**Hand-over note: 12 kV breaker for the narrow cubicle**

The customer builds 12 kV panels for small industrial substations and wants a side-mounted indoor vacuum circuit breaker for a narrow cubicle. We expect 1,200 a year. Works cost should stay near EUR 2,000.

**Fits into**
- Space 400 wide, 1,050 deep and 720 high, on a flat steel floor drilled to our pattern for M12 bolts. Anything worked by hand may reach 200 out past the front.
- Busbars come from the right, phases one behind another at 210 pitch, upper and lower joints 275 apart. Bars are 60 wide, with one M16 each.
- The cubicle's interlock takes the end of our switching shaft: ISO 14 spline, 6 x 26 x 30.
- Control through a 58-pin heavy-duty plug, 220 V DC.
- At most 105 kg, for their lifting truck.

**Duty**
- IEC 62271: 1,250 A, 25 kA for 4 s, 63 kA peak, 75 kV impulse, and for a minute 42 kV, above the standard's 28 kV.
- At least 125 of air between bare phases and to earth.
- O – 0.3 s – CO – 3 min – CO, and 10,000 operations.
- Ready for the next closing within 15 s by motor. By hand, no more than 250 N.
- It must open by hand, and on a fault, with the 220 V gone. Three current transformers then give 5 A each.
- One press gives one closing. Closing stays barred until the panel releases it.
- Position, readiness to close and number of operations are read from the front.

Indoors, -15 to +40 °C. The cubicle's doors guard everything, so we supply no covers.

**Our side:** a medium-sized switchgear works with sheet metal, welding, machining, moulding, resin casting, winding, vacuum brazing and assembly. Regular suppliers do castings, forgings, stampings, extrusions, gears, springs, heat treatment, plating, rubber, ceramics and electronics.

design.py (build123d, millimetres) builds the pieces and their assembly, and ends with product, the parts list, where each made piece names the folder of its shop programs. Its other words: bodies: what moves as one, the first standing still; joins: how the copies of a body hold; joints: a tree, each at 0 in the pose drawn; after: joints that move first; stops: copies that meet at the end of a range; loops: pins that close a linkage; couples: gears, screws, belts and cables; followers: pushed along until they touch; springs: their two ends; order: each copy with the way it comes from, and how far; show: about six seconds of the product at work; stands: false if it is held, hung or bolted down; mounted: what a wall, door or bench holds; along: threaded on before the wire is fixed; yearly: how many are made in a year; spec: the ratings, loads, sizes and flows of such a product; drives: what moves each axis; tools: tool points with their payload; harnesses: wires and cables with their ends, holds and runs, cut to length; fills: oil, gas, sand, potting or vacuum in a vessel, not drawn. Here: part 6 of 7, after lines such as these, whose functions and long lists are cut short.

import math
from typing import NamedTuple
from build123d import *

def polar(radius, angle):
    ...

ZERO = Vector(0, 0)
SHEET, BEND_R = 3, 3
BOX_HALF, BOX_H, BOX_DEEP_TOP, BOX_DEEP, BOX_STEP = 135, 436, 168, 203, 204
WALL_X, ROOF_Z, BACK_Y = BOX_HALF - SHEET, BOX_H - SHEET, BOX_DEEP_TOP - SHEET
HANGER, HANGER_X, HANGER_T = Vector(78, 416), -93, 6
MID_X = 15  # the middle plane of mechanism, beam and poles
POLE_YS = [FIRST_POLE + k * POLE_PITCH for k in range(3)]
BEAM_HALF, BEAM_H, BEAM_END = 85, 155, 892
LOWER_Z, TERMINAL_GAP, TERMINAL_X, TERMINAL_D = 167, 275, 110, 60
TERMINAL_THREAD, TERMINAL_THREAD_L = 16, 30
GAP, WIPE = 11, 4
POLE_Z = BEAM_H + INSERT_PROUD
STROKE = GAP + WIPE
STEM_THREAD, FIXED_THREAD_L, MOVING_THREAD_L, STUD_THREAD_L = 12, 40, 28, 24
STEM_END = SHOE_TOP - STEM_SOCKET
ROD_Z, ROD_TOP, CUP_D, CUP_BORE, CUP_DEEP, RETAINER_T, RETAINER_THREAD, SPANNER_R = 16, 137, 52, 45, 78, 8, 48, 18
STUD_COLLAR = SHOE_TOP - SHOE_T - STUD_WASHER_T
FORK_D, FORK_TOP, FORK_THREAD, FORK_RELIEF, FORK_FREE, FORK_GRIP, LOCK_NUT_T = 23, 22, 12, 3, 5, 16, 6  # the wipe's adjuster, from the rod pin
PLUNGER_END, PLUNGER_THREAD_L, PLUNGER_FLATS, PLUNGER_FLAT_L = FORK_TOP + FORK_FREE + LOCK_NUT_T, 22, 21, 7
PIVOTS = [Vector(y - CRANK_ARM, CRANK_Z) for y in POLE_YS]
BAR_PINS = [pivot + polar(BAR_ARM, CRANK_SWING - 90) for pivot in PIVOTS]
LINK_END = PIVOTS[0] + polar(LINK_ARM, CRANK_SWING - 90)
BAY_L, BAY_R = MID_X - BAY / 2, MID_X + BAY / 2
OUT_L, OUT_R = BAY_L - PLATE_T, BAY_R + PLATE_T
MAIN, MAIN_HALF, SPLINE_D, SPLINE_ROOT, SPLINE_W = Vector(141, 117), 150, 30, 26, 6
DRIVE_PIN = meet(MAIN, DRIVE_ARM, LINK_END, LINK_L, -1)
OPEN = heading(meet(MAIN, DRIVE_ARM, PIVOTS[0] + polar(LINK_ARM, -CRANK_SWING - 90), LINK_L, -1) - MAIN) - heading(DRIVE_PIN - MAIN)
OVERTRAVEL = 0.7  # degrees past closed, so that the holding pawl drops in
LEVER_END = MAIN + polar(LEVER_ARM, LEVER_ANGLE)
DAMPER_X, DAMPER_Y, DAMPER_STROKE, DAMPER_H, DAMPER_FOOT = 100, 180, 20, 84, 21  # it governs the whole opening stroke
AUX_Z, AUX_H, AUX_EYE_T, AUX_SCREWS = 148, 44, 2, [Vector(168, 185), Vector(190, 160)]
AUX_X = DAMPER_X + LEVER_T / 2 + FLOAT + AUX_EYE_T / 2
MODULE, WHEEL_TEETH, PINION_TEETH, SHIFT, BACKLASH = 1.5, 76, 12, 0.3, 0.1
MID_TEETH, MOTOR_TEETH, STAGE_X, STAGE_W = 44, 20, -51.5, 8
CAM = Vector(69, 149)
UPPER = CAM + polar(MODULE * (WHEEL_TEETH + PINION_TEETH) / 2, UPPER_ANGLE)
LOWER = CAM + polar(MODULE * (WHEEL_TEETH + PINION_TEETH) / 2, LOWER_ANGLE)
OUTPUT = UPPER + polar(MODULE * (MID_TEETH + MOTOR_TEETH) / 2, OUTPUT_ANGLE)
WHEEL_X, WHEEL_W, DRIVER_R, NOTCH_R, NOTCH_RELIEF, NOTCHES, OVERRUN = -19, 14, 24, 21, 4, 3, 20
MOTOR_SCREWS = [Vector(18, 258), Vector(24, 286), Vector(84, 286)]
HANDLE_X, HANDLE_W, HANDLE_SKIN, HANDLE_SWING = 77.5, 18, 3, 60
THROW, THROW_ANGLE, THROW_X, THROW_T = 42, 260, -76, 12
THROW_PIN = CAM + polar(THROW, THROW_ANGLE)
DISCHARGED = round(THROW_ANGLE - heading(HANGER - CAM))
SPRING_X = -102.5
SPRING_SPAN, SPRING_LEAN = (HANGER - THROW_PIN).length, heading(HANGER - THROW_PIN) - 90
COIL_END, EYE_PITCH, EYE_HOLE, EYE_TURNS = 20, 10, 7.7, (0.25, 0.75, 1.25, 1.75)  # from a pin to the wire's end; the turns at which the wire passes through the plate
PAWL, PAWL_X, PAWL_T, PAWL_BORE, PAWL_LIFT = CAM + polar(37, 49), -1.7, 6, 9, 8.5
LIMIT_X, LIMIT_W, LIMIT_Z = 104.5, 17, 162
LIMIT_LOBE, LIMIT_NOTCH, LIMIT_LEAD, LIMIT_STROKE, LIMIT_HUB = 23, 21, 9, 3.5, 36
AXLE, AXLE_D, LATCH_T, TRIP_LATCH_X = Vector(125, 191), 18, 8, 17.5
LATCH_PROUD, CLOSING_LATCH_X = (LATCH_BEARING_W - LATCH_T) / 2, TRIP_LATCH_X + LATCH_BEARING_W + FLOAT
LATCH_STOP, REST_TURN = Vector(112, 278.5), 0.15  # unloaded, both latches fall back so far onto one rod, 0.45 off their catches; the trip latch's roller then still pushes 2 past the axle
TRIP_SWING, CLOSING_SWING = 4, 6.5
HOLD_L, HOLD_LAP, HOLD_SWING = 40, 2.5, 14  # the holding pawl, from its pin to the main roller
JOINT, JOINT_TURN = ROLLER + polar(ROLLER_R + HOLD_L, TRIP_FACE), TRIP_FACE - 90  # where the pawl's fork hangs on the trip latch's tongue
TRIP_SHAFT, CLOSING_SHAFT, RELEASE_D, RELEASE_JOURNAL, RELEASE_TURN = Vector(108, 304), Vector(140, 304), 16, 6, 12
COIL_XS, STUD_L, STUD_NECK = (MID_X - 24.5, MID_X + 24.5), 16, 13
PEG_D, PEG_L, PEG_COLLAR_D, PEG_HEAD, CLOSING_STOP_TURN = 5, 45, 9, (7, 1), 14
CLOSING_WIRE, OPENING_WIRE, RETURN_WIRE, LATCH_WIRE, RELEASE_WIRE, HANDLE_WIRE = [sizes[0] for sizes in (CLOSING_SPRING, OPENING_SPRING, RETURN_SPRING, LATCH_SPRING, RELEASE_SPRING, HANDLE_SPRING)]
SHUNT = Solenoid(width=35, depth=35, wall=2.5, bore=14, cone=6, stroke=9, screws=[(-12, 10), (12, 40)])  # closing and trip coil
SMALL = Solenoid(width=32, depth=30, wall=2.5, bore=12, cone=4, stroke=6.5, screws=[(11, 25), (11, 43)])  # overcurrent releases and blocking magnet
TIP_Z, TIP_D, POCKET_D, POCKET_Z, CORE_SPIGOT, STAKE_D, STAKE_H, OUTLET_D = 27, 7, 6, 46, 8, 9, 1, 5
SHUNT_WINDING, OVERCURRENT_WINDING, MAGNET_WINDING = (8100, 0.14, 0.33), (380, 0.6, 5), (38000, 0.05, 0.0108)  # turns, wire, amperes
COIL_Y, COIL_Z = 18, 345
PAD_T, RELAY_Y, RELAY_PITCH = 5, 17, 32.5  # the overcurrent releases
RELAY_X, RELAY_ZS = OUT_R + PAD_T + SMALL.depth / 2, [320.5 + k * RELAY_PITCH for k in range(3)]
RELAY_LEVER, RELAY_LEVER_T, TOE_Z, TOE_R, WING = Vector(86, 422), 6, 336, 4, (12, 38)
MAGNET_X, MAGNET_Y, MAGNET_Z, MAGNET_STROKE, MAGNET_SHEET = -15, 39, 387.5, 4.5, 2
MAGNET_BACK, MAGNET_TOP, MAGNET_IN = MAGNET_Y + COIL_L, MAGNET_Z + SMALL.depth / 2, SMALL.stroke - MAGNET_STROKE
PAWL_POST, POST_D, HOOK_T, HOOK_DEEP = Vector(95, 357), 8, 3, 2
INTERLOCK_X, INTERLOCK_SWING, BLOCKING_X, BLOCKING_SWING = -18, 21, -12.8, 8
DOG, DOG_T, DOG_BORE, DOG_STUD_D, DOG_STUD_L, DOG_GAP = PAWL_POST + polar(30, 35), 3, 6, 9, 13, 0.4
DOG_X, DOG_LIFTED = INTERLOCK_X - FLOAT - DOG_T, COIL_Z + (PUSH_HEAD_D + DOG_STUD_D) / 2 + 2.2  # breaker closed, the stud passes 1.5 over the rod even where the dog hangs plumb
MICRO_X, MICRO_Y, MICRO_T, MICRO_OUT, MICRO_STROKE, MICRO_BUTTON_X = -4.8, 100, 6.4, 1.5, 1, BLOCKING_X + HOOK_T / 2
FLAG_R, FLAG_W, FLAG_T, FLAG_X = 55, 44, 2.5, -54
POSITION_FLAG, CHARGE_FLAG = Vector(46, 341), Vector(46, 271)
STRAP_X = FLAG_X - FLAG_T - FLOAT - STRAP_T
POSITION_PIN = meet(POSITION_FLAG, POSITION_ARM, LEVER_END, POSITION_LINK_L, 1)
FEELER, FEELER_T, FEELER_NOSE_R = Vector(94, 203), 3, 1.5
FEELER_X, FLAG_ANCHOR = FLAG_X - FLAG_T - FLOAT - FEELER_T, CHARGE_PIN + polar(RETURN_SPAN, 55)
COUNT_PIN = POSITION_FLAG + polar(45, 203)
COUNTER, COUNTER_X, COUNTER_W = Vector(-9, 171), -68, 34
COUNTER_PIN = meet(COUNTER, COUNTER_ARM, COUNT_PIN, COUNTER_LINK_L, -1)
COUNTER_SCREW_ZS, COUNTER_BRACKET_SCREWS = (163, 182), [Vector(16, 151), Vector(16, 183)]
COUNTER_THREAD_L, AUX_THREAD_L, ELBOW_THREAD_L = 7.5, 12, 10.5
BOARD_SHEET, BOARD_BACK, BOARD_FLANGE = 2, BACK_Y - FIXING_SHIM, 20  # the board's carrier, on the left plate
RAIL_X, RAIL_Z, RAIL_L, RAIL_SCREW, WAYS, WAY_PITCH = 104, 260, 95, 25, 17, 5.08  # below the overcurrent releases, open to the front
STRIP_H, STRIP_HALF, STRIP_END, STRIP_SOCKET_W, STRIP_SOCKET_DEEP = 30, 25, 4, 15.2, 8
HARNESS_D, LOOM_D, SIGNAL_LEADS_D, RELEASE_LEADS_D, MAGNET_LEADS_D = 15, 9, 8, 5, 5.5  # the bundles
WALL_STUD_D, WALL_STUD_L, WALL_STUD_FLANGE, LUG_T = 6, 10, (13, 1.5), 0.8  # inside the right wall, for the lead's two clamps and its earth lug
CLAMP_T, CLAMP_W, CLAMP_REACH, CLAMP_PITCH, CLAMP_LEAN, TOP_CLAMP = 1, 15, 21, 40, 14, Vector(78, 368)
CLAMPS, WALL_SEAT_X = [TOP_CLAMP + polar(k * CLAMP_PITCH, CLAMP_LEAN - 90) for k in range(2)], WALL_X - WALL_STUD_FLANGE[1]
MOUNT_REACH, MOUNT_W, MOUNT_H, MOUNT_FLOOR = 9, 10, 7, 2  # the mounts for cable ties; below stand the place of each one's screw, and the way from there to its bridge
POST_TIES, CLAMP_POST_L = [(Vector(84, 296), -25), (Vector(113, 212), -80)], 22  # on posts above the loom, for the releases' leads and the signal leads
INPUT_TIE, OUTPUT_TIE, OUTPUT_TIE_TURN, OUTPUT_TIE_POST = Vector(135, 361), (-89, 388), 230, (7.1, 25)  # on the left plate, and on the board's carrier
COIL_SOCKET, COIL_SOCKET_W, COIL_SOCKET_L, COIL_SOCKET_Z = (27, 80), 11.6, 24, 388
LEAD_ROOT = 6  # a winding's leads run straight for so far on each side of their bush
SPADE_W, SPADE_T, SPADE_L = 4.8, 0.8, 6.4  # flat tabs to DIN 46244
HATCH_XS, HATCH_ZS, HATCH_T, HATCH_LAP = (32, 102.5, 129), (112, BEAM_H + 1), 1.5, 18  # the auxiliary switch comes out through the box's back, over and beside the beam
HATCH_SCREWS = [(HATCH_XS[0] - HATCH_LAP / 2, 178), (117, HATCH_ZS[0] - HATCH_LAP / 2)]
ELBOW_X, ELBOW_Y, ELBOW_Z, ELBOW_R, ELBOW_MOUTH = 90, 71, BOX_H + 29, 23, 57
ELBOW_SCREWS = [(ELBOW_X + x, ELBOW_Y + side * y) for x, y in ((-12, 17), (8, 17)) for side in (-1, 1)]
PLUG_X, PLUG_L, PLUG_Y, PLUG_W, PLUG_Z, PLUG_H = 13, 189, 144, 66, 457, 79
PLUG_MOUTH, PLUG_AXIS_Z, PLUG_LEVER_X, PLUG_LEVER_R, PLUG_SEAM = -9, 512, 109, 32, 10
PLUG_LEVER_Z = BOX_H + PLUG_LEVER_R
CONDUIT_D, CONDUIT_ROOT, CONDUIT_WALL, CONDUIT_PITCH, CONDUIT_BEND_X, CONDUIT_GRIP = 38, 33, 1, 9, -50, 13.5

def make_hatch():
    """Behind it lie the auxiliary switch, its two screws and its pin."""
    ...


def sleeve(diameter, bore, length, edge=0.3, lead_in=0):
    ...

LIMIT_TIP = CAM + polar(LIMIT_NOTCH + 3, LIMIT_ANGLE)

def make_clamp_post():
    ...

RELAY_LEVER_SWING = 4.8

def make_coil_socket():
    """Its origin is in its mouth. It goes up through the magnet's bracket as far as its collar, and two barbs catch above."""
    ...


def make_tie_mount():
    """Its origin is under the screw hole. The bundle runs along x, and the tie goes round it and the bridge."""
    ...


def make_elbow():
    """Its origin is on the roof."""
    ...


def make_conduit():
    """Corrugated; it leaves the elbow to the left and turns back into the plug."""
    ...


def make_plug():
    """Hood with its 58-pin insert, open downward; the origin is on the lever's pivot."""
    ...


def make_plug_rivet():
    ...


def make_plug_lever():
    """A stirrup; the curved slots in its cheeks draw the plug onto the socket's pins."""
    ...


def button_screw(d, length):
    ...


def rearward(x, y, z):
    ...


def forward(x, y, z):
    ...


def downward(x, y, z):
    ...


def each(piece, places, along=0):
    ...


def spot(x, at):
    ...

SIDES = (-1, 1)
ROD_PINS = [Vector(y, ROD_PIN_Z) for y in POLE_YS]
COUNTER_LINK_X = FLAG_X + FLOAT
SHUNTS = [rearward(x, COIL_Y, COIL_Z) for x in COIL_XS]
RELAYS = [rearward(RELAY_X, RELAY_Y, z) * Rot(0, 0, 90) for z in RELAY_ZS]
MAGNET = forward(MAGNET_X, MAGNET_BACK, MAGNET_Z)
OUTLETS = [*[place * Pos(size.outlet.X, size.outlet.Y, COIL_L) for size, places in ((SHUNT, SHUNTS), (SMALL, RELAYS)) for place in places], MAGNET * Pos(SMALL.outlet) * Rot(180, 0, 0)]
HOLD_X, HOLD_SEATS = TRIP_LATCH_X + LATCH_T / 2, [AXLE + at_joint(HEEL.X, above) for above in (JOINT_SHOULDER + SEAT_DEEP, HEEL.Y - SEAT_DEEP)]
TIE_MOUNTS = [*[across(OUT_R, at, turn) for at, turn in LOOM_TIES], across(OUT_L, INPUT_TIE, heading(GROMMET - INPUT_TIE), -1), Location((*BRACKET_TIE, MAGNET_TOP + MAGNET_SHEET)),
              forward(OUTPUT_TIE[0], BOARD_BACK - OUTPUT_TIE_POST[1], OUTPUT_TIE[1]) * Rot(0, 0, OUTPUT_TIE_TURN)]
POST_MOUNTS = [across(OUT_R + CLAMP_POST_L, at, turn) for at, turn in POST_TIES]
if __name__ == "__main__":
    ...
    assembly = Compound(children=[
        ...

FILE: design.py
        *each(make_clamp_post(), POST_MOUNTS, -CLAMP_POST_L),  # Clamp post
        forward(OUTPUT_TIE[0], BOARD_BACK, OUTPUT_TIE[1]) * sleeve(OUTPUT_TIE_POST[0], 4, OUTPUT_TIE_POST[1], edge=0),  # Tie standoff-1
        *each(make_tie_mount(), TIE_MOUNTS + POST_MOUNTS),  # Tie mount
        *each(button_screw(4, 8), TIE_MOUNTS, MOUNT_FLOOR),  # Tie mount screw
        *each(button_screw(4, 30), POST_MOUNTS, MOUNT_FLOOR),  # Clamp screw
        Location((*COIL_SOCKET, COIL_SOCKET_Z)) * make_coil_socket(),  # Coil socket-1
        forward(0, BOX_DEEP + HATCH_T, 0) * make_hatch(),  # Hatch-1
        *each(button_screw(4, 6), [rearward(x, BOX_DEEP + HATCH_T, z) for x, z in HATCH_SCREWS]),  # Hatch screw

        Location((ELBOW_X, ELBOW_Y, BOX_H)) * make_elbow(),  # Elbow-1
        *each(button_screw(4, 12), [downward(x, y, ROOF_Z) for x, y in ELBOW_SCREWS]),  # Elbow screw
        Location() * make_conduit(),  # Conduit-1
        Location((PLUG_LEVER_X, PLUG_Y, PLUG_LEVER_Z)) * make_plug(),  # Plug-1
        Location((PLUG_LEVER_X, PLUG_Y, PLUG_LEVER_Z)) * make_plug_lever(),  # Plug lever-1
        *each(make_plug_rivet(), [way(PLUG_LEVER_X, PLUG_Y, PLUG_LEVER_Z) for way in (forward, rearward)]),  # Plug rivet
    ])


# The product

X, Y, Z, LEFT, FRONT, DOWN = [1, 0, 0], [0, 1, 0], [0, 0, 1], [-1, 0, 0], [0, -1, 0], [0, 0, -1]
PHASES = (1, 2, 3)


def named(piece, *numbers):
    return [f"{piece}-{k}" for k in numbers]


def first(piece, count):
    return named(piece, *range(1, count + 1))


def of_pole(piece, phase, count):
    return named(piece, *range(count * (phase - 1) + 1, count * phase + 1))


def made(material, finish, *pieces, **more):
    return {piece: {"folder": piece.lower().replace(" ", "_").replace("-", "_"), "material": material, "finish": finish, **more} for piece in pieces}


def bought(name, *pieces, **more):
    return {piece: {"bought": name, **more} for piece in pieces}


def plated(name, *pieces):
    return bought(name, *pieces, finish=ZINC)


def thread(d, pitch, start, end, male=False):
    return {"male": male, "d": d, "pitch": pitch, "from": list(start), "to": list(end)}


def hinge(name, x, at, on="frame", axis=X, **more):
    return {"name": name, "type": "hinge", "on": on, "moves": name, "at": spot(x, at), "axis": axis, **more}


def slide(name, at, axis, ends, on="frame", **more):
    return {"name": name, "type": "slide", "on": on, "moves": name, "at": at, "axis": axis, "range": ends, **more}


def joined(how, one, *others):
    return [[one, other, how] for other in others]


def put(copies, way, travel=40, **more):
    return {"put": [copies] if isinstance(copies, str) else copies, "from": way, "travel": travel, **more}


def led(copies, *path):
    return {"put": [copies] if isinstance(copies, str) else copies, "path": list(path)}


def group(name, start, *steps):
    return {"group": name, "steps": [{"put": [start]}, *steps]}


def hooked(copy, body, x, anchor, end, pin_d, wire):
    """The moving hook swivels on its pin, so both hooks' reach past the pins counts at the fixed end."""
    past = (anchor - end).normalized() * (pin_d + wire)
    return {"copy": copy, "from": ["frame", spot(x, anchor + past)], "to": [body, spot(x, end)]}


def terminal(copy, by, at, out, **more):
    return {"on": copy, "by": by, "at": list(at), "out": list(out), **more}


def strip_plug(ways, **more):
    """It hangs on the mechanism, and is pushed in once that is bolted into the box."""
    return terminal("Terminal strip-1", f"pluggable 5.08 {ways.count}", (RAIL_X + ways.socket_x, BACK_Y - STRIP_H, RAIL_Z + ways.z), FRONT, row=Z,
                    after="Fixing bolt-6", keyed="by its length and a coding key", **more)


def strip_terminals(ways):
    return terminal("Terminal strip-1", "ferrule", (RAIL_X + ways.terminal_x, BACK_Y - STRIP_H, RAIL_Z + ways.z), FRONT, row=Z, pitch=WAY_PITCH)


def switch_tabs(copy, x, y, places, out):
    """Insulated, self-locking receptacles on these tabs of a switch, numbered from 1."""
    tabs = [Vector(x + aside, y, z) + Vector(out) * SPADE_L for aside, z in places]
    return terminal(copy, f"spade {SPADE_W}", sum(tabs, ZERO) / len(tabs), out, pins={str(k): list(tab) for k, tab in enumerate(tabs, 1)})


def coil_leads(winding, bush):
    """They are soldered on as the coil is wound, anchored under its tape, and leave its yoke through that lead bush."""
    outlet = Plane(location=OUTLETS[bush - 1])
    return terminal(winding, "solder", outlet.origin - outlet.z_dir * LEAD_ROOT, outlet.z_dir, after=winding)


def behind_bush(bush):
    return list((OUTLETS[bush - 1] * Pos(0, 0, LEAD_ROOT)).position)


def tied(mount, bundle_d):
    seat = Plane(location=(TIE_MOUNTS + POST_MOUNTS)[mount - 1])
    return {"tie": f"Tie mount-{mount}", "at": list(seat.from_local_coords((MOUNT_REACH, 0, MOUNT_H + bundle_d / 2))), "along": list(seat.x_dir)}


def breakout(at, along):
    return {"at": list(at), "along": along}


def wire(net, start, end, kind=None):
    size, colour, amps = NETS[net]
    return [net, start, end, f"{kind or size} {colour}", amps]


def seated(copy, body, place, start):
    """A solenoid's spring, from the floor of the core's pocket to the plunger's tip."""
    floor, tip = [list((place * Pos(0, 0, z)).position) for z in (POCKET_Z, start)]
    return {"copy": copy, "from": ["frame", floor], "to": [body, tip]}


def solenoid_steps(name, place, yoke, core, liner, bobbin, winding, plunger, rod, bush, spring):
    frame = Plane(location=place)
    ahead, back = list(frame.z_dir), list(-frame.z_dir)
    return [group(f"{name} coil", bobbin, {"put": [winding], "in_place": "wound"}), group(f"{name} core", core, put(liner, back)),
            group(name, yoke, put(f"@{name} coil", list(frame.x_dir)), put(bush, back if place is MAGNET else ahead), put(f"@{name} core", back, 60),
                  put(spring, back, 60), put(plunger, back), put(rod, ahead))]


def pole_steps(k):
    lower_cap, upper_cap = of_pole("End cap", k, 2)
    lower_ceramic, upper_ceramic = of_pole("Ceramic", k, 2)
    moving, fixed = f"Moving contact-{k}", f"Fixed contact-{k}"
    lower_shield, upper_shield = of_pole("End shield", k, 2)
    return [
        group(f"upper cap {k}", upper_cap, put(f"Getter-{k}", DOWN)),
        group(f"fixed end {k}", f"Fixed stem-{k}", put(f"@upper cap {k}", DOWN, 100), put(upper_shield, DOWN, 100), put(fixed, DOWN)),
        group(f"interrupter {k}", f"Moving stem-{k}", put(moving, Z), put(f"Bellows shield-{k}", DOWN, 110), put(f"Bellows-{k}", DOWN, 110), put(lower_shield, DOWN, 70),
              put(lower_cap, DOWN, 60), put(lower_ceramic, Z, 110), put(f"Shield ring-{k}", Z), put(f"Vapour shield-{k}", Z, 60), put(upper_ceramic, Z, 60), put(f"@fixed end {k}", Z, 100)),
        group(f"fork {k}", f"Rod fork-{k}", put(f"Lock nut-{k}", Z)),
        group(f"rod {k}", f"Spring cup-{k}", put(f"Rod stud-{k}", Z), {"put": [f"Insulating rod-{k}"], "in_place": "poured"},
              put(f"Contact spring-{k}", DOWN, 90), put(f"Plunger-{k}", DOWN), put(f"Cup retainer-{k}", DOWN, 80), put(f"@fork {k}", DOWN)),
        group(f"link {k}", f"Laminated link-{k}", put(f"Stud washer-{k}", LEFT, 50)),  # grease keeps the washer under the shoe
        group(f"pole {k}", f"@interrupter {k}", put(f"Stem guide-{k}", DOWN, 70), {"put": [f"Cushion-{k}"], "in_place": "poured"}, put(f"Upper terminal-{k}", Z), put(f"Stem washer-{k}", Z),
              put(f"Stem screw-{k}", Z, 90), put(f"Lower terminal-{k}", X), put(of_pole("Foot insert", k, 4), DOWN), {"put": [f"Pole body-{k}"], "in_place": "poured"},
              put(f"@link {k}", DOWN, 200), put(of_pole("Palm washer", k, 2), DOWN, 180), put(of_pole("Palm screw", k, 2), DOWN, 180), put(f"@rod {k}", DOWN, 220)),
    ]


WHITE, ZINC, BLACK, GREEN, CREAM = "#f1f0ea paint", "zinc steel", "blackened steel", "#93cb7e plastic", "#e9e5d6 paint"
MOTOR_NAME = "geared DC motor 220 V 70 W, 70 rpm, 6 N m, suppressed, with a freewheel on its output and a two-way Mini-Fit socket"
MICRO_NAME = "subminiature microswitch 250 V DC 0.3 A, 0.25 N, with PTFE leads"
PLUG_NAME = "58-pin control plug 250 V 16 A with locking lever, crimp contacts and cord grip"
SPRAG_NAME = "one-way ball bearing CSK 20 PP, 20 x 47 x 14, 50 N m"
NEEDLE_NAME = "needle bearing NA4906, 30 x 47 x 17"
COUNTER_NAME, LIMIT_NAME = "five-digit stroke counter", "limit switch 220 V DC 2 A, 1 make and 2 break, tabs 4.8"
AUX_NAME = "auxiliary switch 220 V DC 10 A, 5 make and 5 break, tabs 4.8, slide with eye, stroke 22"
DAMPER_NAME = "adjustable oil damper, stroke 20, 60 J, with end cushion, return spring and stop cap"
SPRING_WAY, SPRING_END = spot(0, polar(1, SPRING_LEAN + 90)), polar(COIL_END - CLOSING_WIRE / 2, SPRING_LEAN + 90)
CONDUIT_REACH = Vector(PLUG_Y - ELBOW_Y, PLUG_AXIS_Z - ELBOW_Z) / 2
CONDUIT_BEND = [spot(CONDUIT_BEND_X - CONDUIT_REACH.length * way.Y, Vector(ELBOW_Y, ELBOW_Z) + CONDUIT_REACH * (1 + way.X)) for way in (polar(1, turn) for turn in range(0, 181, 15))]

HARNESS_X, HARNESS_WAY, LOOM_X = WALL_SEAT_X - CLAMP_T - HARNESS_D / 2, spot(0, polar(1, CLAMP_LEAN - 90)), OUT_R + MOUNT_H + LOOM_D / 2
# The nets of the strip's three plugs, from pin 1 at the bottom; in this order they are also pins 1 to 30 of the control plug
LOOM_NETS = ["MINUS", "PLUS", "PLUS", "RELEASE", "TRIP_COMMAND", "CLOSE", "MOTOR_PLUS", "MOTOR_MINUS", "CHARGED_A", "CHARGED_B"]
RELEASE_NETS = [f"CT{k}_{end}" for k in PHASES for end in ("S1", "S2")]
SIGNAL_NETS = [f"{contact}_{end}" for contact in ("BREAK2", "MAKE3", "BREAK3", "MAKE4", "BREAK4", "MAKE5", "BREAK5") for end in "AB"]
STRIP_PINS = [(net, f"{plug}.{k}") for plug, nets in (("X1", LOOM_NETS), ("X2", RELEASE_NETS), ("X3", SIGNAL_NETS)) for k, net in enumerate(nets, 1)]
CONTROL_WIRE, SIGNAL_WIRE, HEAVY_WIRE, COIL_LEAD, RELEASE_LEAD = "0.75 mm2", "0.5 mm2", "1.5 mm2", "0.5 mm2 PTFE", "0.75 mm2 PTFE"
NETS = {  # wire, colour, amperes
    "PLUS": (CONTROL_WIRE, "red", 0.7), "MINUS": (CONTROL_WIRE, "blue", 0.7), "PE": (HEAVY_WIRE, "green-yellow", 0),
    **dict.fromkeys(("TRIP_COMMAND", "TRIP", "TRIP_COIL"), (CONTROL_WIRE, "violet", SHUNT_WINDING[2])),
    **dict.fromkeys(("CLOSE", "READY", "BREAKER_OPEN", "OPEN", "CLOSING_COIL"), (CONTROL_WIRE, "grey", SHUNT_WINDING[2])),
    **dict.fromkeys(("COMMAND", "HOLD"), (CONTROL_WIRE, "white", 0.004)),
    **dict.fromkeys(("RELEASE", "MAGNET"), (CONTROL_WIRE, "pink", MAGNET_WINDING[2])),
    **dict.fromkeys(("MOTOR_PLUS", "MOTOR"), (CONTROL_WIRE, "brown", 0.6)), "MOTOR_MINUS": (CONTROL_WIRE, "black", 0.6),
    **dict.fromkeys(("CHARGED_A", "CHARGED_B", *SIGNAL_NETS), (SIGNAL_WIRE, "orange", 2)),
    **{net: (HEAVY_WIRE, ("brown", "black", "grey")[k // 2], OVERCURRENT_WINDING[2]) for k, net in enumerate(RELEASE_NETS)},
}
# Each solenoid's joint, its place, and its yoke, core, liner, bobbin, winding, plunger, rod, lead bush and spring
SOLENOIDS = [
    *[(f"{use.lower()} button", place, *[f"Shunt {piece}-{k}" for piece in ("yoke", "core", "liner", "bobbin", "winding", "plunger")], f"{use} rod-1", f"Lead bush-{k}",
       f"Plunger spring-{k}") for k, (use, place) in enumerate(zip(("Closing", "Trip"), SHUNTS), 1)],
    *[(f"overcurrent {k}", place, f"Overcurrent yoke-{k}", f"Small core-{k}", f"Small liner-{k}", f"Small bobbin-{k}", f"Overcurrent winding-{k}", f"Overcurrent plunger-{k}",
       f"Overcurrent rod-{k}", f"Lead bush-{k + 2}", f"Plunger spring-{k + 2}") for k, place in zip(PHASES, RELAYS)],
    ("blocking magnet", MAGNET, "Magnet yoke-1", "Small core-4", "Small liner-4", "Small bobbin-4", "Magnet winding-1", "Magnet plunger-1", "Magnet rod-1", "Lead bush-6", "Magnet spring-1"),
]
TRIPPED = {"trip button": SHUNT.stroke, **{f"overcurrent {k}": SMALL.stroke for k in PHASES}}
FREE_TO_CLOSE = {"main shaft": OPEN, "blocking magnet": MAGNET_STROKE}
CATCH_UP = (DISCHARGED - OVERRUN) % (360 // NOTCHES)  # what the large gear turns before a notch meets the pawl

product = {
    "name": "Side-mounted vacuum circuit breaker, 12 kV 1250 A",
    "yearly": 1200,
    "pieces": {
        **made("mild steel S235", WHITE, "Left wall", "Right wall", "Base plate", "Spring hanger", "Beam side", "Beam end plate", "Bulkhead", "Left crank bracket", "Right crank bracket"),
        **made("structural steel S355", WHITE, "Beam top"),
        **made("structural steel S355", WHITE, "Hood", threads=[thread(4, 0.7, (x, BOX_DEEP, z), (x, BOX_DEEP - SHEET, z)) for x, z in HATCH_SCREWS]),
        **made("mild steel S235", ZINC, "Left plate", "Right plate", "Front bar", "Fixing bar", "Position link", "Counter link", "Feeler", "Shaft spacer",
               "Magnet bracket", "Magnet yoke", "Overcurrent lever", "Interlock pawl", "Blocking pawl", "Closing dog", "Damper shim", "Switch block", "Switch carrier", "Board carrier"),
        **made("mild steel S235", CREAM, "Shunt yoke", "Overcurrent yoke"),
        **made("mild steel S235", "#dbe8df paint", "Coil shelf", "Release pad"),
        **made("mild steel S235", WHITE, "Counter bracket", "Hatch"),
        **made("structural steel S355", ZINC, "Drive bar", "Drive link", "Main lever", "Spring plate"),
        **made("free-cutting steel 11SMnPb30", ZINC, "Link spacer", "Bearing housing", "Cam housing", "Sprag housing", "Latch spacer", "Latch ring", "Spring rod", "Flag post", "Flag pin",
               "Side lever pin", "Clamp post", "Trip shaft", "Closing shaft", "Lever post", "Pawl post", "Needle housing", "Feeler post", "Dog pin", "Dog stud", "Spring boss"),
        **made("free-cutting steel 11SMnPb30", BLACK, "Anchor rod"),
        **made("free-cutting steel 11SMnPb30", "nickel", "Pinion sleeve"),
        **made("cold-heading steel C10C", "nickel", "Shunt core", "Small core", set=True),
        **made("cold-heading steel C10C", ZINC, "Interlock peg", set=True),
        **made("cold-heading steel C10C", "nickel", "Shunt plunger", "Overcurrent plunger", "Magnet plunger"),
        **made("stainless steel 303", "stainless steel", "Closing rod", "Trip rod", "Overcurrent rod", "Magnet rod"),
        **made("brass C260", "brass", "Shunt liner", "Small liner"),
        **made("PBT-GF30 V0", "black plastic", "Shunt bobbin", "Small bobbin"),
        **made("copper winding", "copper", "Shunt winding", "Overcurrent winding", "Magnet winding"),
        **made("acetal (POM)", "#f4f1e6 plastic", "Push button"),
        **made("free-cutting steel 11SMnPb30", "#3f9c92 paint", "Backstop housing"),
        **made("steel C45", ZINC, "Bell crank", "Side lever", "Spring crank", "Handle hub", "Hanger pin"),
        **made("alloy steel 42CrMo4", "steel", "Pivot pin", "Bar pin", "Rod pin", "Spring pin", "Crank pin", "Pawl pin", "Stop roller pin", "Main shaft", "Large gear",
               "Knock-off pin", "Handle stop", "Latch stop", "Intermediate gear", "Motor pinion"),
        **made("case-hardening steel 16MnCr5", "steel", "Camshaft", "Cam", "Pawl", "Upper pinion", "Lower pinion", "Trip latch", "Holding pawl", "Closing latch", "Roller pin",
               "Trip paddle", "Closing paddle", "Latch axle"),
        **made("bearing steel 100Cr6", "steel", "Main roller", "Stop roller", "Holding pin"),
        **made("bronze CuSn12", "bronze", "Crank bush"),
        **made("spring steel", BLACK, "Opening spring", "Contact spring"),
        **made("spring steel", "steel", "Return spring", "Latch spring", "Release spring", "Handle spring", "Pawl spring", "Plunger spring", "Magnet spring"),
        **made("acetal (POM)", "white plastic", "Plunger guide"),
        **made("aluminium 6061-T6", "aluminium", "Limit cam"),
        **made("PPS-GF40", "black plastic", "Stem guide"),
        **made("PA6-GF30", "#5c5b59 plastic", "Handle"),
        **made("structural steel S355", BLACK, "Handle core"),
        **made("ABS", "#dc2f28 plastic", "Position flag"),
        **made("ABS", "#efe63c plastic", "Charge flag"),
        **made("cast epoxy", "#cd2724 plastic", "Pole body", "Insulating rod"),
        **made("silicone", "white rubber", "Cushion"),
        **made("copper ETP", "silver", "Upper terminal", "Lower terminal", threads=[thread(TERMINAL_THREAD, 2, (TERMINAL_X, 0, 0), (TERMINAL_X - TERMINAL_THREAD_L, 0, 0))]),
        **made("copper OFHC", "copper", "Shield ring"),
        **made("copper OFHC", "silver", "Fixed stem"),
        **made("copper OFHC", "silver", "Moving stem", threads=[thread(STEM_THREAD, 1.75, (0, 0, STEM_END), (0, 0, STEM_END + MOVING_THREAD_L))]),
        **made("copper-chromium contact", "copper", "Fixed contact", "Moving contact"),
        **made("ceramic Al2O3", "white ceramic", "Ceramic"),
        **made("stainless steel 304L", "stainless steel", "End cap", "Vapour shield", "End shield", "Bellows shield"),
        **made("stainless steel 316L", "stainless steel", "Bellows"),
        **made("brass C360", "brass", "Foot insert"),
        **made("steel C45", ZINC, "Plunger", threads=[thread(FORK_THREAD, 1.75, (0, 0, PLUNGER_END), (0, 0, PLUNGER_END + PLUNGER_THREAD_L))]),
        **made("alloy steel 42CrMo4", ZINC, "Rod fork", threads=[thread(FORK_THREAD, 1.75, (0, 0, FORK_TOP + FORK_RELIEF), (0, 0, PLUNGER_END + FORK_GRIP), male=True)]),
        **made("steel C45", ZINC, "Rod stud", threads=[thread(12, 1.75, (0, 0, STUD_COLLAR + 3.5), (0, 0, STEM_END + STUD_THREAD_L), male=True)]),
        **made("free-cutting steel 11SMnPb30", ZINC, "Spring cup", threads=[thread(RETAINER_THREAD, 1.5, (0, 0, ROD_Z), (0, 0, ROD_Z + RETAINER_T - 2.5))]),
        **made("free-cutting steel 11SMnPb30", ZINC, "Cup retainer", threads=[thread(RETAINER_THREAD, 1.5, (0, 0, 0), (0, 0, RETAINER_T), male=True)]),
        **made("FR4", "green plastic", "Control board"),

        **bought(MOTOR_NAME, "Gearmotor", finish="#8f8d96 paint", material="steel", grams=1700, threads=[thread(5, 0.8, (at.X, at.Y, 0), (at.X, at.Y, 12)) for at in MOTOR_SCREWS]),
        **bought(MOTOR_NAME, "Gearmotor shaft", finish="steel", material="steel", grams=25),
        **bought(MICRO_NAME, "Microswitch", finish="black plastic", material="PBT-GF30 V0", grams=2),
        **bought(MICRO_NAME, "Microswitch button", finish="red plastic", material="PBT-GF30 V0", grams=0.1),
        **bought(COUNTER_NAME, "Counter", finish="#3f2d82 plastic", material="ABS", grams=35,
                 threads=[thread(3, 0.5, (0, -COUNTER.X, z - COUNTER.Y), (0, -COUNTER.X - COUNTER_THREAD_L, z - COUNTER.Y)) for z in COUNTER_SCREW_ZS]),
        **bought(COUNTER_NAME, "Counter lever", finish=ZINC, material="steel", grams=4),
        **bought(LIMIT_NAME, "Limit switch", finish="light grey plastic", material="bakelite", grams=45),
        **bought(LIMIT_NAME, "Limit plunger", finish="steel", material="steel", grams=4),
        **bought(AUX_NAME, "Auxiliary switch", finish="light grey plastic", material="PBT-GF30 V0", grams=180,
                 threads=[thread(4, 0.7, (at.X, at.Y, 0), (at.X, at.Y, AUX_THREAD_L)) for at in AUX_SCREWS]),
        **bought(AUX_NAME, "Auxiliary plunger", finish="black plastic", material="PBT-GF30 V0", grams=6),
        **bought(DAMPER_NAME, "Damper", finish=BLACK, material="steel", grams=320, threads=[thread(4, 0.7, (side * DAMPER_FOOT, 0, 0), (side * DAMPER_FOOT, 0, 7)) for side in SIDES]),
        **bought(DAMPER_NAME, "Damper rod", finish="steel", material="steel", grams=27),
        **bought("laminated copper connector 400 mm2, foils 0.1, with press-welded, silvered ends", "Laminated link", finish="copper", material="copper", grams=550),
        **bought("close-wound tension spring stock 7 x 51 without initial tension, cut to 23 turns; 14.7 N/mm, free length 171.5 with its plates", "Closing spring", finish=BLACK, material="spring steel", grams=965),
        **bought("DIN rail 35 x 7.5 x 95", "Rail", finish=ZINC, material="steel", grams=32),
        **bought("double-level rail terminal block, 17 ways at 5.08, push-in 2.5 mm2 to latching pin headers, 320 V 12 A, with end clamps", "Terminal strip", finish="grey plastic", material="PA6 V0", grams=140),
        **bought("Mini-Fit Jr. panel housing 2x2, 600 V 9 A", "Coil socket", finish="white plastic", material="PA6 V0", grams=2),
        **bought("rubber grommet 20 x 6, bore 16", "Grommet", finish="black rubber", material="rubber", grams=2),
        **bought("snap bush for a 22 mm hole in 3 mm, bore 19", "Roof grommet", finish="black plastic", material="PA6", grams=0.8),
        **bought("rubber-lined cable clamp DIN 3016, 15 x 15", "Harness clamp", finish=ZINC, material="steel", grams=10),
        **bought("flanged weld stud M6 x 10, flange 13 x 1.5, copper-flashed", "Wall stud", finish="copper", material="steel", grams=3.5,
                 threads=[thread(WALL_STUD_D, 1, (0, 0, WALL_STUD_FLANGE[1]), (0, 0, WALL_STUD_FLANGE[1] + WALL_STUD_L), male=True)]),
        **bought("screw-on cable tie mount 15 x 10 x 7, for M4 and ties to 4.8", "Tie mount", finish="black plastic", material="PA6", grams=0.7),
        **bought("snap bush for a 5 mm hole in 2.5 mm, bore 4", "Lead bush", finish="black plastic", material="PA6", grams=0.1),
        **bought("flanged conduit elbow 38", "Elbow", finish=GREEN, material="PA6", grams=70,
                 threads=[thread(4, 0.7, (x - ELBOW_X, y - ELBOW_Y, 0), (x - ELBOW_X, y - ELBOW_Y, ELBOW_THREAD_L)) for x, y in ELBOW_SCREWS]),
        **bought("corrugated cable conduit 38", "Conduit", finish="#dcd8d2 plastic", material="PA6", grams=60, flexible=True),
        **bought(PLUG_NAME, "Plug", finish=GREEN, material="PC V0", grams=620),
        **bought(PLUG_NAME, "Plug rivet", finish="nickel", material="steel", grams=2),
        **bought(PLUG_NAME, "Plug lever", finish=GREEN, material="PA6-GF30", grams=70),
        **bought("ball bearing 6906 C3, 30 x 47 x 9", "Main bearing outer", finish="steel", material="steel", grams=20),
        **bought("ball bearing 6906 C3, 30 x 47 x 9", "Main bearing inner", finish="steel", material="steel", grams=30),
        **bought(NEEDLE_NAME, "Needle bearing outer", finish="steel", material="steel", grams=70),
        **bought(NEEDLE_NAME, "Needle bearing inner", finish="steel", material="steel", grams=32),
        **bought("plain washer 19 x 34 x 3 to ISO 7089, 300 HV", "Latch washer", finish=ZINC, material="steel", grams=15),
        **bought("needle bearing NK18/16", "Latch bearing", finish="steel", material="steel", grams=25),
        **bought(SPRAG_NAME, "Sprag bearing outer", finish="steel", material="steel", grams=70),
        **bought(SPRAG_NAME, "Sprag bearing inner", finish="steel", material="steel", grams=40),
        **bought("needle bearing HK2016", "Cam bearing", finish="steel", material="steel", grams=19),
        **bought("flanged sintered bush ISO 2795, 14 x 20 x 10", "Pinion bearing", finish="bronze", material="bronze", grams=15),
        **bought("full-complement needle bearing HN1210, 11 kN static", "Roller bearing", finish="steel", material="steel", grams=5),
        **bought("one-way roller clutch HF1416, 17 N m", "Roller clutch", finish="steel", material="steel", grams=13),
        **bought("one-way roller clutch with two needle bearings HFL1426, 17 N m", "Handle clutch", finish="steel", material="steel", grams=20),
        **bought("wrapped plain bush 20 x 23 x 30", "Gear bush", finish="bronze", material="bronze", grams=23),
        **bought("wrapped plain bush 16 x 18 x 20", "Boss bush", finish="bronze", material="bronze", grams=8),
        **bought("shim ring DIN 988 30 x 42 x 1.5", "Shaft shim", finish="steel", material="steel", grams=8),
        **bought("shim ring DIN 988 8 x 14 x 1", "Fixing shim", finish="steel", material="steel", grams=0.8),
        **bought("parallel key DIN 6885 B 3 x 3 x 10", "Ring key", finish="steel", material="steel", grams=0.7),
        **bought("parallel key DIN 6885 B 6 x 6 x 12", "Cam key", finish="steel", material="steel", grams=3),
        **bought("low parallel key DIN 6885-3 B 6 x 4 x 14", "Sprag key", finish="steel", material="steel", grams=3),
        **bought("circlip DIN 471 30 x 1.5", "Shaft circlip", "Guide circlip", finish=BLACK, material="spring steel", grams=3, flexible=True),
        **bought("grooved pin with neck DIN 1469 5 x 16", "Spring stud", finish="steel", material="steel", grams=2),
        **bought("grooved pin with neck DIN 1469 5 x 24", "Handle stud", "Release stud", "Latch stud", finish="steel", material="steel", grams=4),
        **bought("grooved pin with neck DIN 1469 5 x 40", "Handle anchor", finish="steel", material="steel", grams=6),
        **bought("grooved pin ISO 8745 5 x 45", "Peg", finish="steel", material="steel", grams=7),
        **bought("grooved pin ISO 8740 6 x 32", "Crank dowel", "Cam dowel", finish="steel", material="steel", grams=7),
        **bought("conical spring washer DIN 6796 6", "Clamp washer", finish=ZINC, material="spring steel", grams=1.4),
        **bought("conical spring washer DIN 6796 8", "Palm washer", finish=ZINC, material="spring steel", grams=3),
        **bought("conical spring washer DIN 6796 10", "Foot washer", finish=ZINC, material="spring steel", grams=6),
        **bought("conical spring washer DIN 6796 12", "Stem washer", "Stud washer", finish=ZINC, material="spring steel", grams=12),
        **bought("getter ring 44 x 36, zirconium alloy on stainless strip", "Getter", finish="stainless steel", material="stainless steel 304", grams=3),
        **bought("ISO4017 M12x35", "Earth bolt"), **bought("ISO4017 M10x25", "Foot bolt"), **bought("ISO4017 M8x20", "Fixing bolt", "Anchor bolt"),
        **bought("ISO4032 M12", "Earth nut"), **bought("ISO4035 M12", "Lock nut"), **bought("ISO4032 M8", "Stop nut"), **bought("DIN1587 M6", "Bracket nut"),
        **bought("ISO4032 M6", "Clamp nut"), **bought("CLINCH M4", "Shelf nut", "Rail nut"), **bought("CLINCH M5", "Cover nut"),
        **plated("ISO4762 M12x60", "Stem screw"), **plated("ISO7380 M8x30", "Palm screw"), **plated("ISO4762 M5x8", "Cover screw"), **plated("ISO10642 M4x10", "Damper screw"),
        **plated("ISO4762 M4x12", "Backstop screw"), **plated("ISO4762 M4x20", "Switch screw"), **plated("ISO4762 M4x10", "Carrier screw"), **bought("ISO10642 M6x16", "Plate screw", finish=BLACK),
        **plated("ISO7380 M6x16", "Bracket screw"), **plated("ISO7380 M5x16", "Motor screw"), **plated("ISO7380 M4x16", "Auxiliary screw"), **plated("ISO7380 M4x10", "Shelf screw"),
        **bought("ISO7380 M4x16", "Pad screw", finish=BLACK), **plated("ISO7380 M6x8", "Short bracket screw"), **plated("ISO7380 M4x30", "Clamp screw"), **plated("ISO7380 M4x12", "Elbow screw", "Block screw"),
        **plated("ISO7380 M4x8", "Paddle screw", "Magnet bracket screw", "Board carrier screw", "Tie mount screw"), **plated("ISO7380 M4x6", "Rail screw", "Hatch screw"), **plated("ISO7380 M3x16", "Release screw"),
        **plated("ISO4762 M2x10", "Microswitch screw"), **plated("ISO7380 M3x6", "Coil screw", "Magnet screw", "Board screw"), **plated("ISO7380 M3x8", "Counter screw"),
        **bought("ISO4026 M4x6", "Lever set screw"), **bought("STANDOFF M3x8", "Board standoff"), **bought("STANDOFF M4x25", "Tie standoff"),
        **bought("ISO7089 M5", "Cover washer"), **bought("ISO7089 M8", "Stop washer", "Fixing washer", "Anchor washer", "Pawl washer"),
        **bought("ISO7089 M12", "Earth washer"), **bought("ISO7089 M14", "Handle washer"), **bought("ISO7089 M20", "Crank washer"),
        **plated("DIN6799 4", "Link clip"), **plated("DIN6799 6", "Stop roller clip", "Flag clip", "Post clip"), **plated("DIN6799 8", "Bar clip", "Rod clip", "Lever clip", "Hook clip", "Motor clip"),
        **plated("DIN6799 10", "Pivot clip", "Pinion clip"), **plated("DIN6799 12", "Boss clip"),
    },
    # Rollers, sleeves and loose pins turn on what carries them, but are listed with it; the plug hangs on its conduit and only lies on the roof
    "bodies": {
        "frame": ["Base plate-1"],
        "large gear": ["Large gear-1", "Gear bush-1"],
        "upper pinion": ["Upper pinion-1", "Pinion sleeve-1", "Intermediate gear-1", "Pinion clip-1"],
        "lower pinion": ["Lower pinion-1", "Pinion sleeve-2", "Handle washer-1", "Pinion clip-2"],
        "motor": ["Gearmotor shaft-1", "Motor pinion-1", "Motor clip-1"],
        "handle": ["Handle core-1", "Handle-1", "Handle hub-1", "Handle clutch-1", "Handle stud-1"],
        "camshaft": ["Camshaft-1", "Cam-1", "Cam key-1", "Pawl pin-1", "Stop roller pin-1", "Stop roller-1", "Stop roller clip-1", "Spring crank-1", "Crank dowel-1", "Crank washer-1",
                     "Crank pin-1", "Boss clip-1", "Limit cam-1", "Cam dowel-1", "Pawl spring-1", "Sprag bearing inner-1", "Sprag key-1"],
        "pawl": ["Pawl-1"],
        **{end: [f"Spring plate-{k}", f"Spring boss-{k}", f"Boss bush-{k}"] for k, end in enumerate(("spring foot", "spring head"), 1)},
        "main shaft": ["Main shaft-1", *first("Main bearing inner", 2), *first("Needle bearing inner", 2), "Shaft shim-1", *first("Shaft circlip", 2), *first("Shaft spacer", 2),
                       *first("Main lever", 2), "Spring pin-1", *first("Lever clip", 2), *first("Hook clip", 2), "Link spacer-1", "Roller pin-1", "Main roller-1", *first("Roller bearing", 2),
                       *first("Side lever", 2), *first("Lever set screw", 2), *first("Side lever pin", 2), *named("Link clip", 3, 5)],
        "drive links": [*first("Drive link", 2), "Bar pin-4", "Bar clip-4"],
        "drive bars": [*first("Drive bar", 2), *first("Bar pin", 3), *first("Bar clip", 3)],
        **{f"crank {k}": [f"Bell crank-{k}", f"Crank bush-{k}"] for k in PHASES},
        **{f"plunger {k}": [f"Plunger-{k}", f"Rod fork-{k}", f"Lock nut-{k}", f"Rod pin-{k}", f"Rod clip-{k}"] for k in PHASES},
        **{f"contact {k}": [f"{piece}-{k}" for piece in ("Moving stem", "Moving contact", "Bellows shield", "Insulating rod", "Rod stud", "Stud washer", "Spring cup", "Cup retainer")]
           for k in PHASES},
        "trip latch": ["Trip latch-1", "Latch bearing-1", *first("Latch ring", 2), "Spring stud-1", "Pawl spring-2"], "holding pawl": ["Holding pawl-1", "Holding pin-1"],
        "closing latch": ["Closing latch-1", "Latch bearing-2", *named("Latch ring", 3, 4), "Latch stud-1"],
        "trip shaft": ["Trip shaft-1", "Trip paddle-1", *named("Paddle screw", 3, 4), "Release stud-1"],
        "closing shaft": ["Closing shaft-1", "Closing paddle-1", *first("Paddle screw", 2), "Release stud-2"],
        "closing button": ["Shunt plunger-1", "Closing rod-1", "Push button-1"], "trip button": ["Shunt plunger-2", "Trip rod-1", "Push button-2"],
        **{f"overcurrent {k}": [f"Overcurrent plunger-{k}", f"Overcurrent rod-{k}"] for k in PHASES}, "overcurrent lever": ["Overcurrent lever-1"],
        "blocking magnet": ["Magnet plunger-1", "Magnet rod-1"], "blocking pawl": ["Blocking pawl-1"], "microswitch": ["Microswitch button-1"],
        "interlock pawl": ["Interlock pawl-1", "Spring stud-6", "Interlock peg-1", "Dog pin-1"], "closing dog": ["Closing dog-1", "Dog stud-1"],
        "position flag": ["Position flag-1", *first("Flag pin", 2), *first("Link clip", 2)], "position link": ["Position link-1"],
        "charge flag": ["Charge flag-1", "Spring stud-2"], "feeler": ["Feeler-1"],
        "counter link": ["Counter link-1"], "counter": ["Counter lever-1", "Link clip-4"],
        "damper": ["Damper rod-1"], "auxiliary switch": ["Auxiliary plunger-1"], "limit switch": ["Limit plunger-1"],
        "plug lever": ["Plug lever-1"],
    },
    "joins": [
        # MAG stitch welds and plug welds in the tabs
        *joined("weld", "Base plate-1", "Left wall-1", "Right wall-1", "Hood-1", *first("Beam side", 2), "Beam top-1"),
        *joined("weld", "Hood-1", "Left wall-1", "Right wall-1", "Spring hanger-1", *first("Beam side", 2), "Beam top-1"),
        *joined("weld", "Beam end plate-1", "Base plate-1", "Hood-1", *first("Beam side", 2)),
        *joined("weld", "Beam side-1", "Beam top-1", *first("Bulkhead", 3), *first("Left crank bracket", 3)),
        *joined("weld", "Beam side-2", "Beam top-1", *first("Bulkhead", 3), *first("Right crank bracket", 3)),
        *joined("weld", "Right wall-1", *first("Wall stud", 3)),  # capacitor-discharge stud welds, which leave the outside unmarked
        # Welded through the windows, so that each pivot's 2.6 kN along the beam goes into the top and doesn't bend the bulkhead
        *joined("weld", "Beam top-1", *first("Bulkhead", 3), *first("Left crank bracket", 3), *first("Right crank bracket", 3)),
        *[join for k in PHASES for join in (
            *joined("weld", f"Bulkhead-{k}", f"Left crank bracket-{k}", f"Right crank bracket-{k}"),
            [f"Crank bush-{k}", f"Bell crank-{k}", "press"], [f"Guide circlip-{k}", f"Plunger guide-{k}", "snap"],
            *joined("braze", f"Moving stem-{k}", f"Moving contact-{k}", f"Bellows shield-{k}"),
            *joined("braze", f"Fixed stem-{k}", f"Fixed contact-{k}", f"End cap-{2 * k}"),
            *joined("braze", f"Shield ring-{k}", *of_pole("Ceramic", k, 2), f"Vapour shield-{k}"),
            *joined("braze", f"End cap-{2 * k - 1}", f"Ceramic-{2 * k - 1}", f"Bellows-{k}"), [f"End cap-{2 * k}", f"Ceramic-{2 * k}", "braze"],
            *[[shield, cap, "braze"] for shield, cap in zip(of_pole("End shield", k, 2), of_pole("End cap", k, 2))],
            [f"Getter-{k}", f"End cap-{2 * k}", "weld"],  # spot welds
            *joined("overmould", f"Cushion-{k}", f"Shield ring-{k}", *of_pole("Ceramic", k, 2)),
            *joined("overmould", f"Pole body-{k}", f"Cushion-{k}", f"Fixed stem-{k}", f"Upper terminal-{k}", f"Lower terminal-{k}", f"Stem guide-{k}",
                    *of_pole("End cap", k, 2), *of_pole("Foot insert", k, 4)),
            *joined("overmould", f"Insulating rod-{k}", f"Rod stud-{k}", f"Spring cup-{k}"))],
        *joined("press", "Left plate-1", "Needle housing-1", "Cam housing-1", *named("Pinion bearing", 1, 2), *first("Flag post", 2), *named("Spring stud", 4, 5, 7), "Pawl post-1",
                "Feeler post-1", "Peg-1"),
        *joined("press", "Right plate-1", "Needle housing-2", "Sprag housing-1", *named("Pinion bearing", 3, 4), "Knock-off pin-1", "Handle stop-1", "Handle anchor-1", "Spring stud-3",
                "Lever post-1", "Latch stud-2"),
        ["Bearing housing-1", "Left wall-1", "press"], ["Bearing housing-2", "Right wall-1", "press"],
        *[[f"{bearing} bearing outer-{k}", f"{housing} housing-{k}", "press"] for bearing, housing in (("Main", "Bearing"), ("Needle", "Needle")) for k in (1, 2)],
        ["Cam bearing-1", "Cam housing-1", "press"], ["Sprag bearing outer-1", "Sprag housing-1", "press"],
        ["Ring key-1", "Sprag housing-1", "glue"],  # retaining compound keeps it in its open slot
        *joined("press", "Cam-1", "Pawl pin-1", "Stop roller pin-1"), *joined("press", "Spring crank-1", "Crank pin-1", "Crank dowel-1"), ["Cam dowel-1", "Limit cam-1", "press"],
        *joined("press", "Handle core-1", "Handle hub-1", "Handle stud-1"), ["Handle clutch-1", "Handle hub-1", "press"], ["Handle-1", "Handle core-1", "overmould"],
        # The nuts and standoffs have no interference: they clinch themselves as they are pressed in
        *joined("press", "Base plate-1", *first("Cover nut", 2)), *joined("press", "Coil shelf-1", "Cover nut-3", *first("Shelf nut", 4)),
        *joined("press", "Hood-1", *first("Rail nut", 2)), *joined("press", "Board carrier-1", *first("Board standoff", 4), "Tie standoff-1"),
        ["Roller clutch-1", "Backstop housing-1", "press"], ["Gear bush-1", "Large gear-1", "press"], *joined("press", "Main roller-1", *first("Roller bearing", 2)),
        *joined("press", "Trip latch-1", "Latch bearing-1", "Spring stud-1"), *joined("press", "Closing latch-1", "Latch bearing-2", "Latch stud-1"),
        *joined("press", "Interlock pawl-1", "Spring stud-6", "Dog pin-1"), ["Interlock peg-1", "Interlock pawl-1", "stake"], ["Dog stud-1", "Closing dog-1", "press"],
        ["Spring stud-2", "Charge flag-1", "press"],
        *[join for k in (1, 2) for join in (*joined("press", f"Spring boss-{k}", f"Boss bush-{k}", f"Spring plate-{k}"), [f"Push button-{k}", f"Shunt plunger-{k}", "press"])],
        # Retaining compound holds each liner, and its impregnating varnish each winding
        *[join for _, _, yoke, core, liner, bobbin, winding, plunger, rod, bush, _ in SOLENOIDS
          for join in ([core, yoke, "stake"], *joined("glue", liner, core, bobbin), [winding, bobbin, "glue"], [rod, plunger, "press"], [bush, yoke, "snap"])],
        ["Holding pin-1", "Holding pawl-1", "press"], ["Release stud-1", "Trip shaft-1", "press"], ["Release stud-2", "Closing shaft-1", "press"],
        *joined("snap", "Main shaft-1", *first("Shaft circlip", 2)),
        ["Terminal strip-1", "Rail-1", "snap"], *joined("snap", "Conduit-1", "Elbow-1", "Plug-1"), ["Roof grommet-1", "Hood-1", "snap"], ["Coil socket-1", "Magnet bracket-1", "snap"],
    ],
    # The handle turns the lower pinion through a roller clutch, and the large gear turns the camshaft by the pawl. A second roller clutch and the one-way bearing
    # let the gears and the camshaft run forward only. All are listed as hinges of their own
    "joints": [
        hinge("large gear", WHEEL_X, CAM, axis=LEFT),
        hinge("upper pinion", MID_X, UPPER, axis=LEFT), hinge("lower pinion", MID_X, LOWER, axis=LEFT), hinge("motor", BAY_L, OUTPUT, axis=LEFT),
        hinge("handle", HANDLE_X + HANDLE_W / 2, LOWER, range=[0, HANDLE_SWING]),
        slide("closing button", [COIL_XS[0], COIL_Y, COIL_Z], Y, [0, SHUNT.stroke], after=FREE_TO_CLOSE),
        slide("trip button", [COIL_XS[1], COIL_Y, COIL_Z], Y, [0, SHUNT.stroke]),
        *[slide(f"overcurrent {k}", [RELAY_X, RELAY_Y, z], Y, [0, SMALL.stroke]) for k, z in zip(PHASES, RELAY_ZS)],
        slide("blocking magnet", [MAGNET_X, MAGNET_BACK, MAGNET_Z], FRONT, [0, MAGNET_STROKE]),
        hinge("overcurrent lever", RELAY_X, RELAY_LEVER, range=[0, RELAY_LEVER_SWING + 0.2]),
        hinge("closing shaft", MID_X, CLOSING_SHAFT, axis=LEFT, range=[0, CLOSING_STOP_TURN]),
        hinge("trip shaft", MID_X, TRIP_SHAFT, axis=LEFT, range=[0, RELEASE_TURN + 1]),
        hinge("interlock pawl", INTERLOCK_X + HOOK_T / 2, PAWL_POST, axis=LEFT, range=[-1, INTERLOCK_SWING]),
        hinge("closing dog", DOG_X + DOG_T / 2, DOG, on="interlock pawl", range=[0, 36]),
        hinge("blocking pawl", BLOCKING_X + HOOK_T / 2, PAWL_POST, range=[0, BLOCKING_SWING]),
        slide("microswitch", [MICRO_BUTTON_X, MICRO_Y, MAGNET_TOP - MICRO_T / 2], FRONT, [0, MICRO_STROKE]),
        hinge("closing latch", CLOSING_LATCH_X + LATCH_T / 2, AXLE, axis=LEFT, range=[-REST_TURN, CLOSING_SWING]),
        hinge("trip latch", HOLD_X, AXLE, range=[-REST_TURN, TRIP_SWING], after={"trip button": SHUNT.stroke}, holds_by=["Trip latch-1", "Trip paddle-1"]),
        hinge("holding pawl", HOLD_X, JOINT, on="trip latch", range=[0, HOLD_SWING]),
        hinge("camshaft", MID_X, CAM, axis=LEFT, after={"closing button": SHUNT.stroke, "main shaft": OVERTRAVEL}, holds_by=["Stop roller-1", "Closing latch-1"]),
        hinge("pawl", PAWL_X + PAWL_T / 2, PAWL, on="camshaft", range=[-PAWL_LIFT - 1, 0.5]),
        # The closing spring keeps its two end plates in line
        hinge("spring head", SPRING_X, HANGER), slide("spring foot", spot(SPRING_X, THROW_PIN), SPRING_WAY, [-0.5, 2 * THROW], on="spring head"),
        hinge("main shaft", MID_X, MAIN, range=[OPEN, OVERTRAVEL], after={"trip button": SHUNT.stroke, "trip latch": TRIP_SWING}, holds_by=["Main roller-1", "Holding pawl-1"]),
        hinge("drive links", MID_X, DRIVE_PIN, on="main shaft"),
        *[hinge(f"crank {k}", MID_X, pivot) for k, pivot in zip(PHASES, PIVOTS)],
        hinge("drive bars", MID_X, BAR_PINS[0], on="crank 1"),
        *[slide(f"plunger {k}", [MID_X, y, BEAM_H], Z, [-STROKE, 0.6]) for k, y in zip(PHASES, POLE_YS)],
        *[slide(f"contact {k}", [MID_X, y, POLE_Z + ROD_Z], Z, [-0.6, WIPE], on=f"plunger {k}") for k, y in zip(PHASES, POLE_YS)],
        hinge("position flag", FLAG_X, POSITION_FLAG), hinge("position link", STRAP_X + 1, LEVER_END, on="main shaft"),
        hinge("feeler", FEELER_X + FEELER_T / 2, FEELER, range=[0, 7]), hinge("charge flag", FLAG_X, CHARGE_FLAG, range=[-30, 1]),
        hinge("counter link", COUNTER_LINK_X + 1, COUNT_PIN, on="position flag"), hinge("counter", COUNTER_X + COUNTER_W / 2, COUNTER),
        slide("damper", [DAMPER_X, DAMPER_Y, DAMPER_H], Z, [-DAMPER_STROKE, 0]),
        slide("auxiliary switch", [AUX_X, DAMPER_Y, AUX_Z], Z, [-21, 1]),
        slide("limit switch", [LIMIT_X + LIMIT_W / 2, LIMIT_TIP.X, LIMIT_Z], Y, [-LIMIT_STROKE, 0]),
        hinge("plug lever", PLUG_LEVER_X, Vector(PLUG_Y, PLUG_LEVER_Z), axis=FRONT, range=[0, 60], holds_by="hand"),
    ],
    "stops": [
        {"joint": "handle", "at": 0, "between": ["Handle core-1", "Handle stop-1"]},
        {"joint": "handle", "at": HANDLE_SWING, "between": ["Handle core-1", "Handle stop-1"]},
        *[{"joint": f"{use.lower()} latch", "at": -REST_TURN, "between": [f"{use} latch-1", "Latch stop-1"]} for use in ("Trip", "Closing")],
        {"joint": "trip latch", "at": TRIP_SWING, "between": ["Trip latch-1", "Trip paddle-1"]},
        {"joint": "closing latch", "at": CLOSING_SWING, "between": ["Closing latch-1", "Knock-off pin-1"]},
        {"joint": "closing shaft", "at": CLOSING_STOP_TURN, "between": ["Closing paddle-1", "Peg-1"]},
        {"joint": "main shaft", "at": OPEN, "between": ["Side lever-2", "Damper rod-1"]},
    ],

    "loops": [
        {"between": ["drive links", "crank 1"], "at": spot(MID_X, LINK_END), "axis": X},
        *[{"between": ["drive bars", f"crank {k}"], "at": spot(MID_X, BAR_PINS[k - 1]), "axis": X} for k in PHASES[1:]],
        *[{"between": [f"crank {k}", f"plunger {k}"], "type": "slot", "at": spot(MID_X, at), "axis": X, "along": Y} for k, at in zip(PHASES, ROD_PINS)],
        {"between": ["position link", "position flag"], "at": spot(STRAP_X + 1, POSITION_PIN), "axis": X},
        {"between": ["spring foot", "camshaft"], "at": spot(SPRING_X, THROW_PIN), "axis": X},
        {"between": ["auxiliary switch", "main shaft"], "type": "slot", "at": spot(AUX_X, LEVER_END), "axis": X, "along": Y},
        {"between": ["counter link", "counter"], "at": spot(COUNTER_LINK_X + 1, COUNTER_PIN), "axis": X},
    ],
    "couples": [
        {"follows": "upper pinion", "drive": "large gear", "ratio": -WHEEL_TEETH / PINION_TEETH, "between": ["Upper pinion-1", "Large gear-1"]},
        {"follows": "lower pinion", "drive": "large gear", "ratio": -WHEEL_TEETH / PINION_TEETH, "between": ["Lower pinion-1", "Large gear-1"]},
        {"follows": "motor", "drive": "upper pinion", "ratio": -MID_TEETH / MOTOR_TEETH, "between": ["Motor pinion-1", "Intermediate gear-1"]},  # the output shaft, after its freewheel
    ],
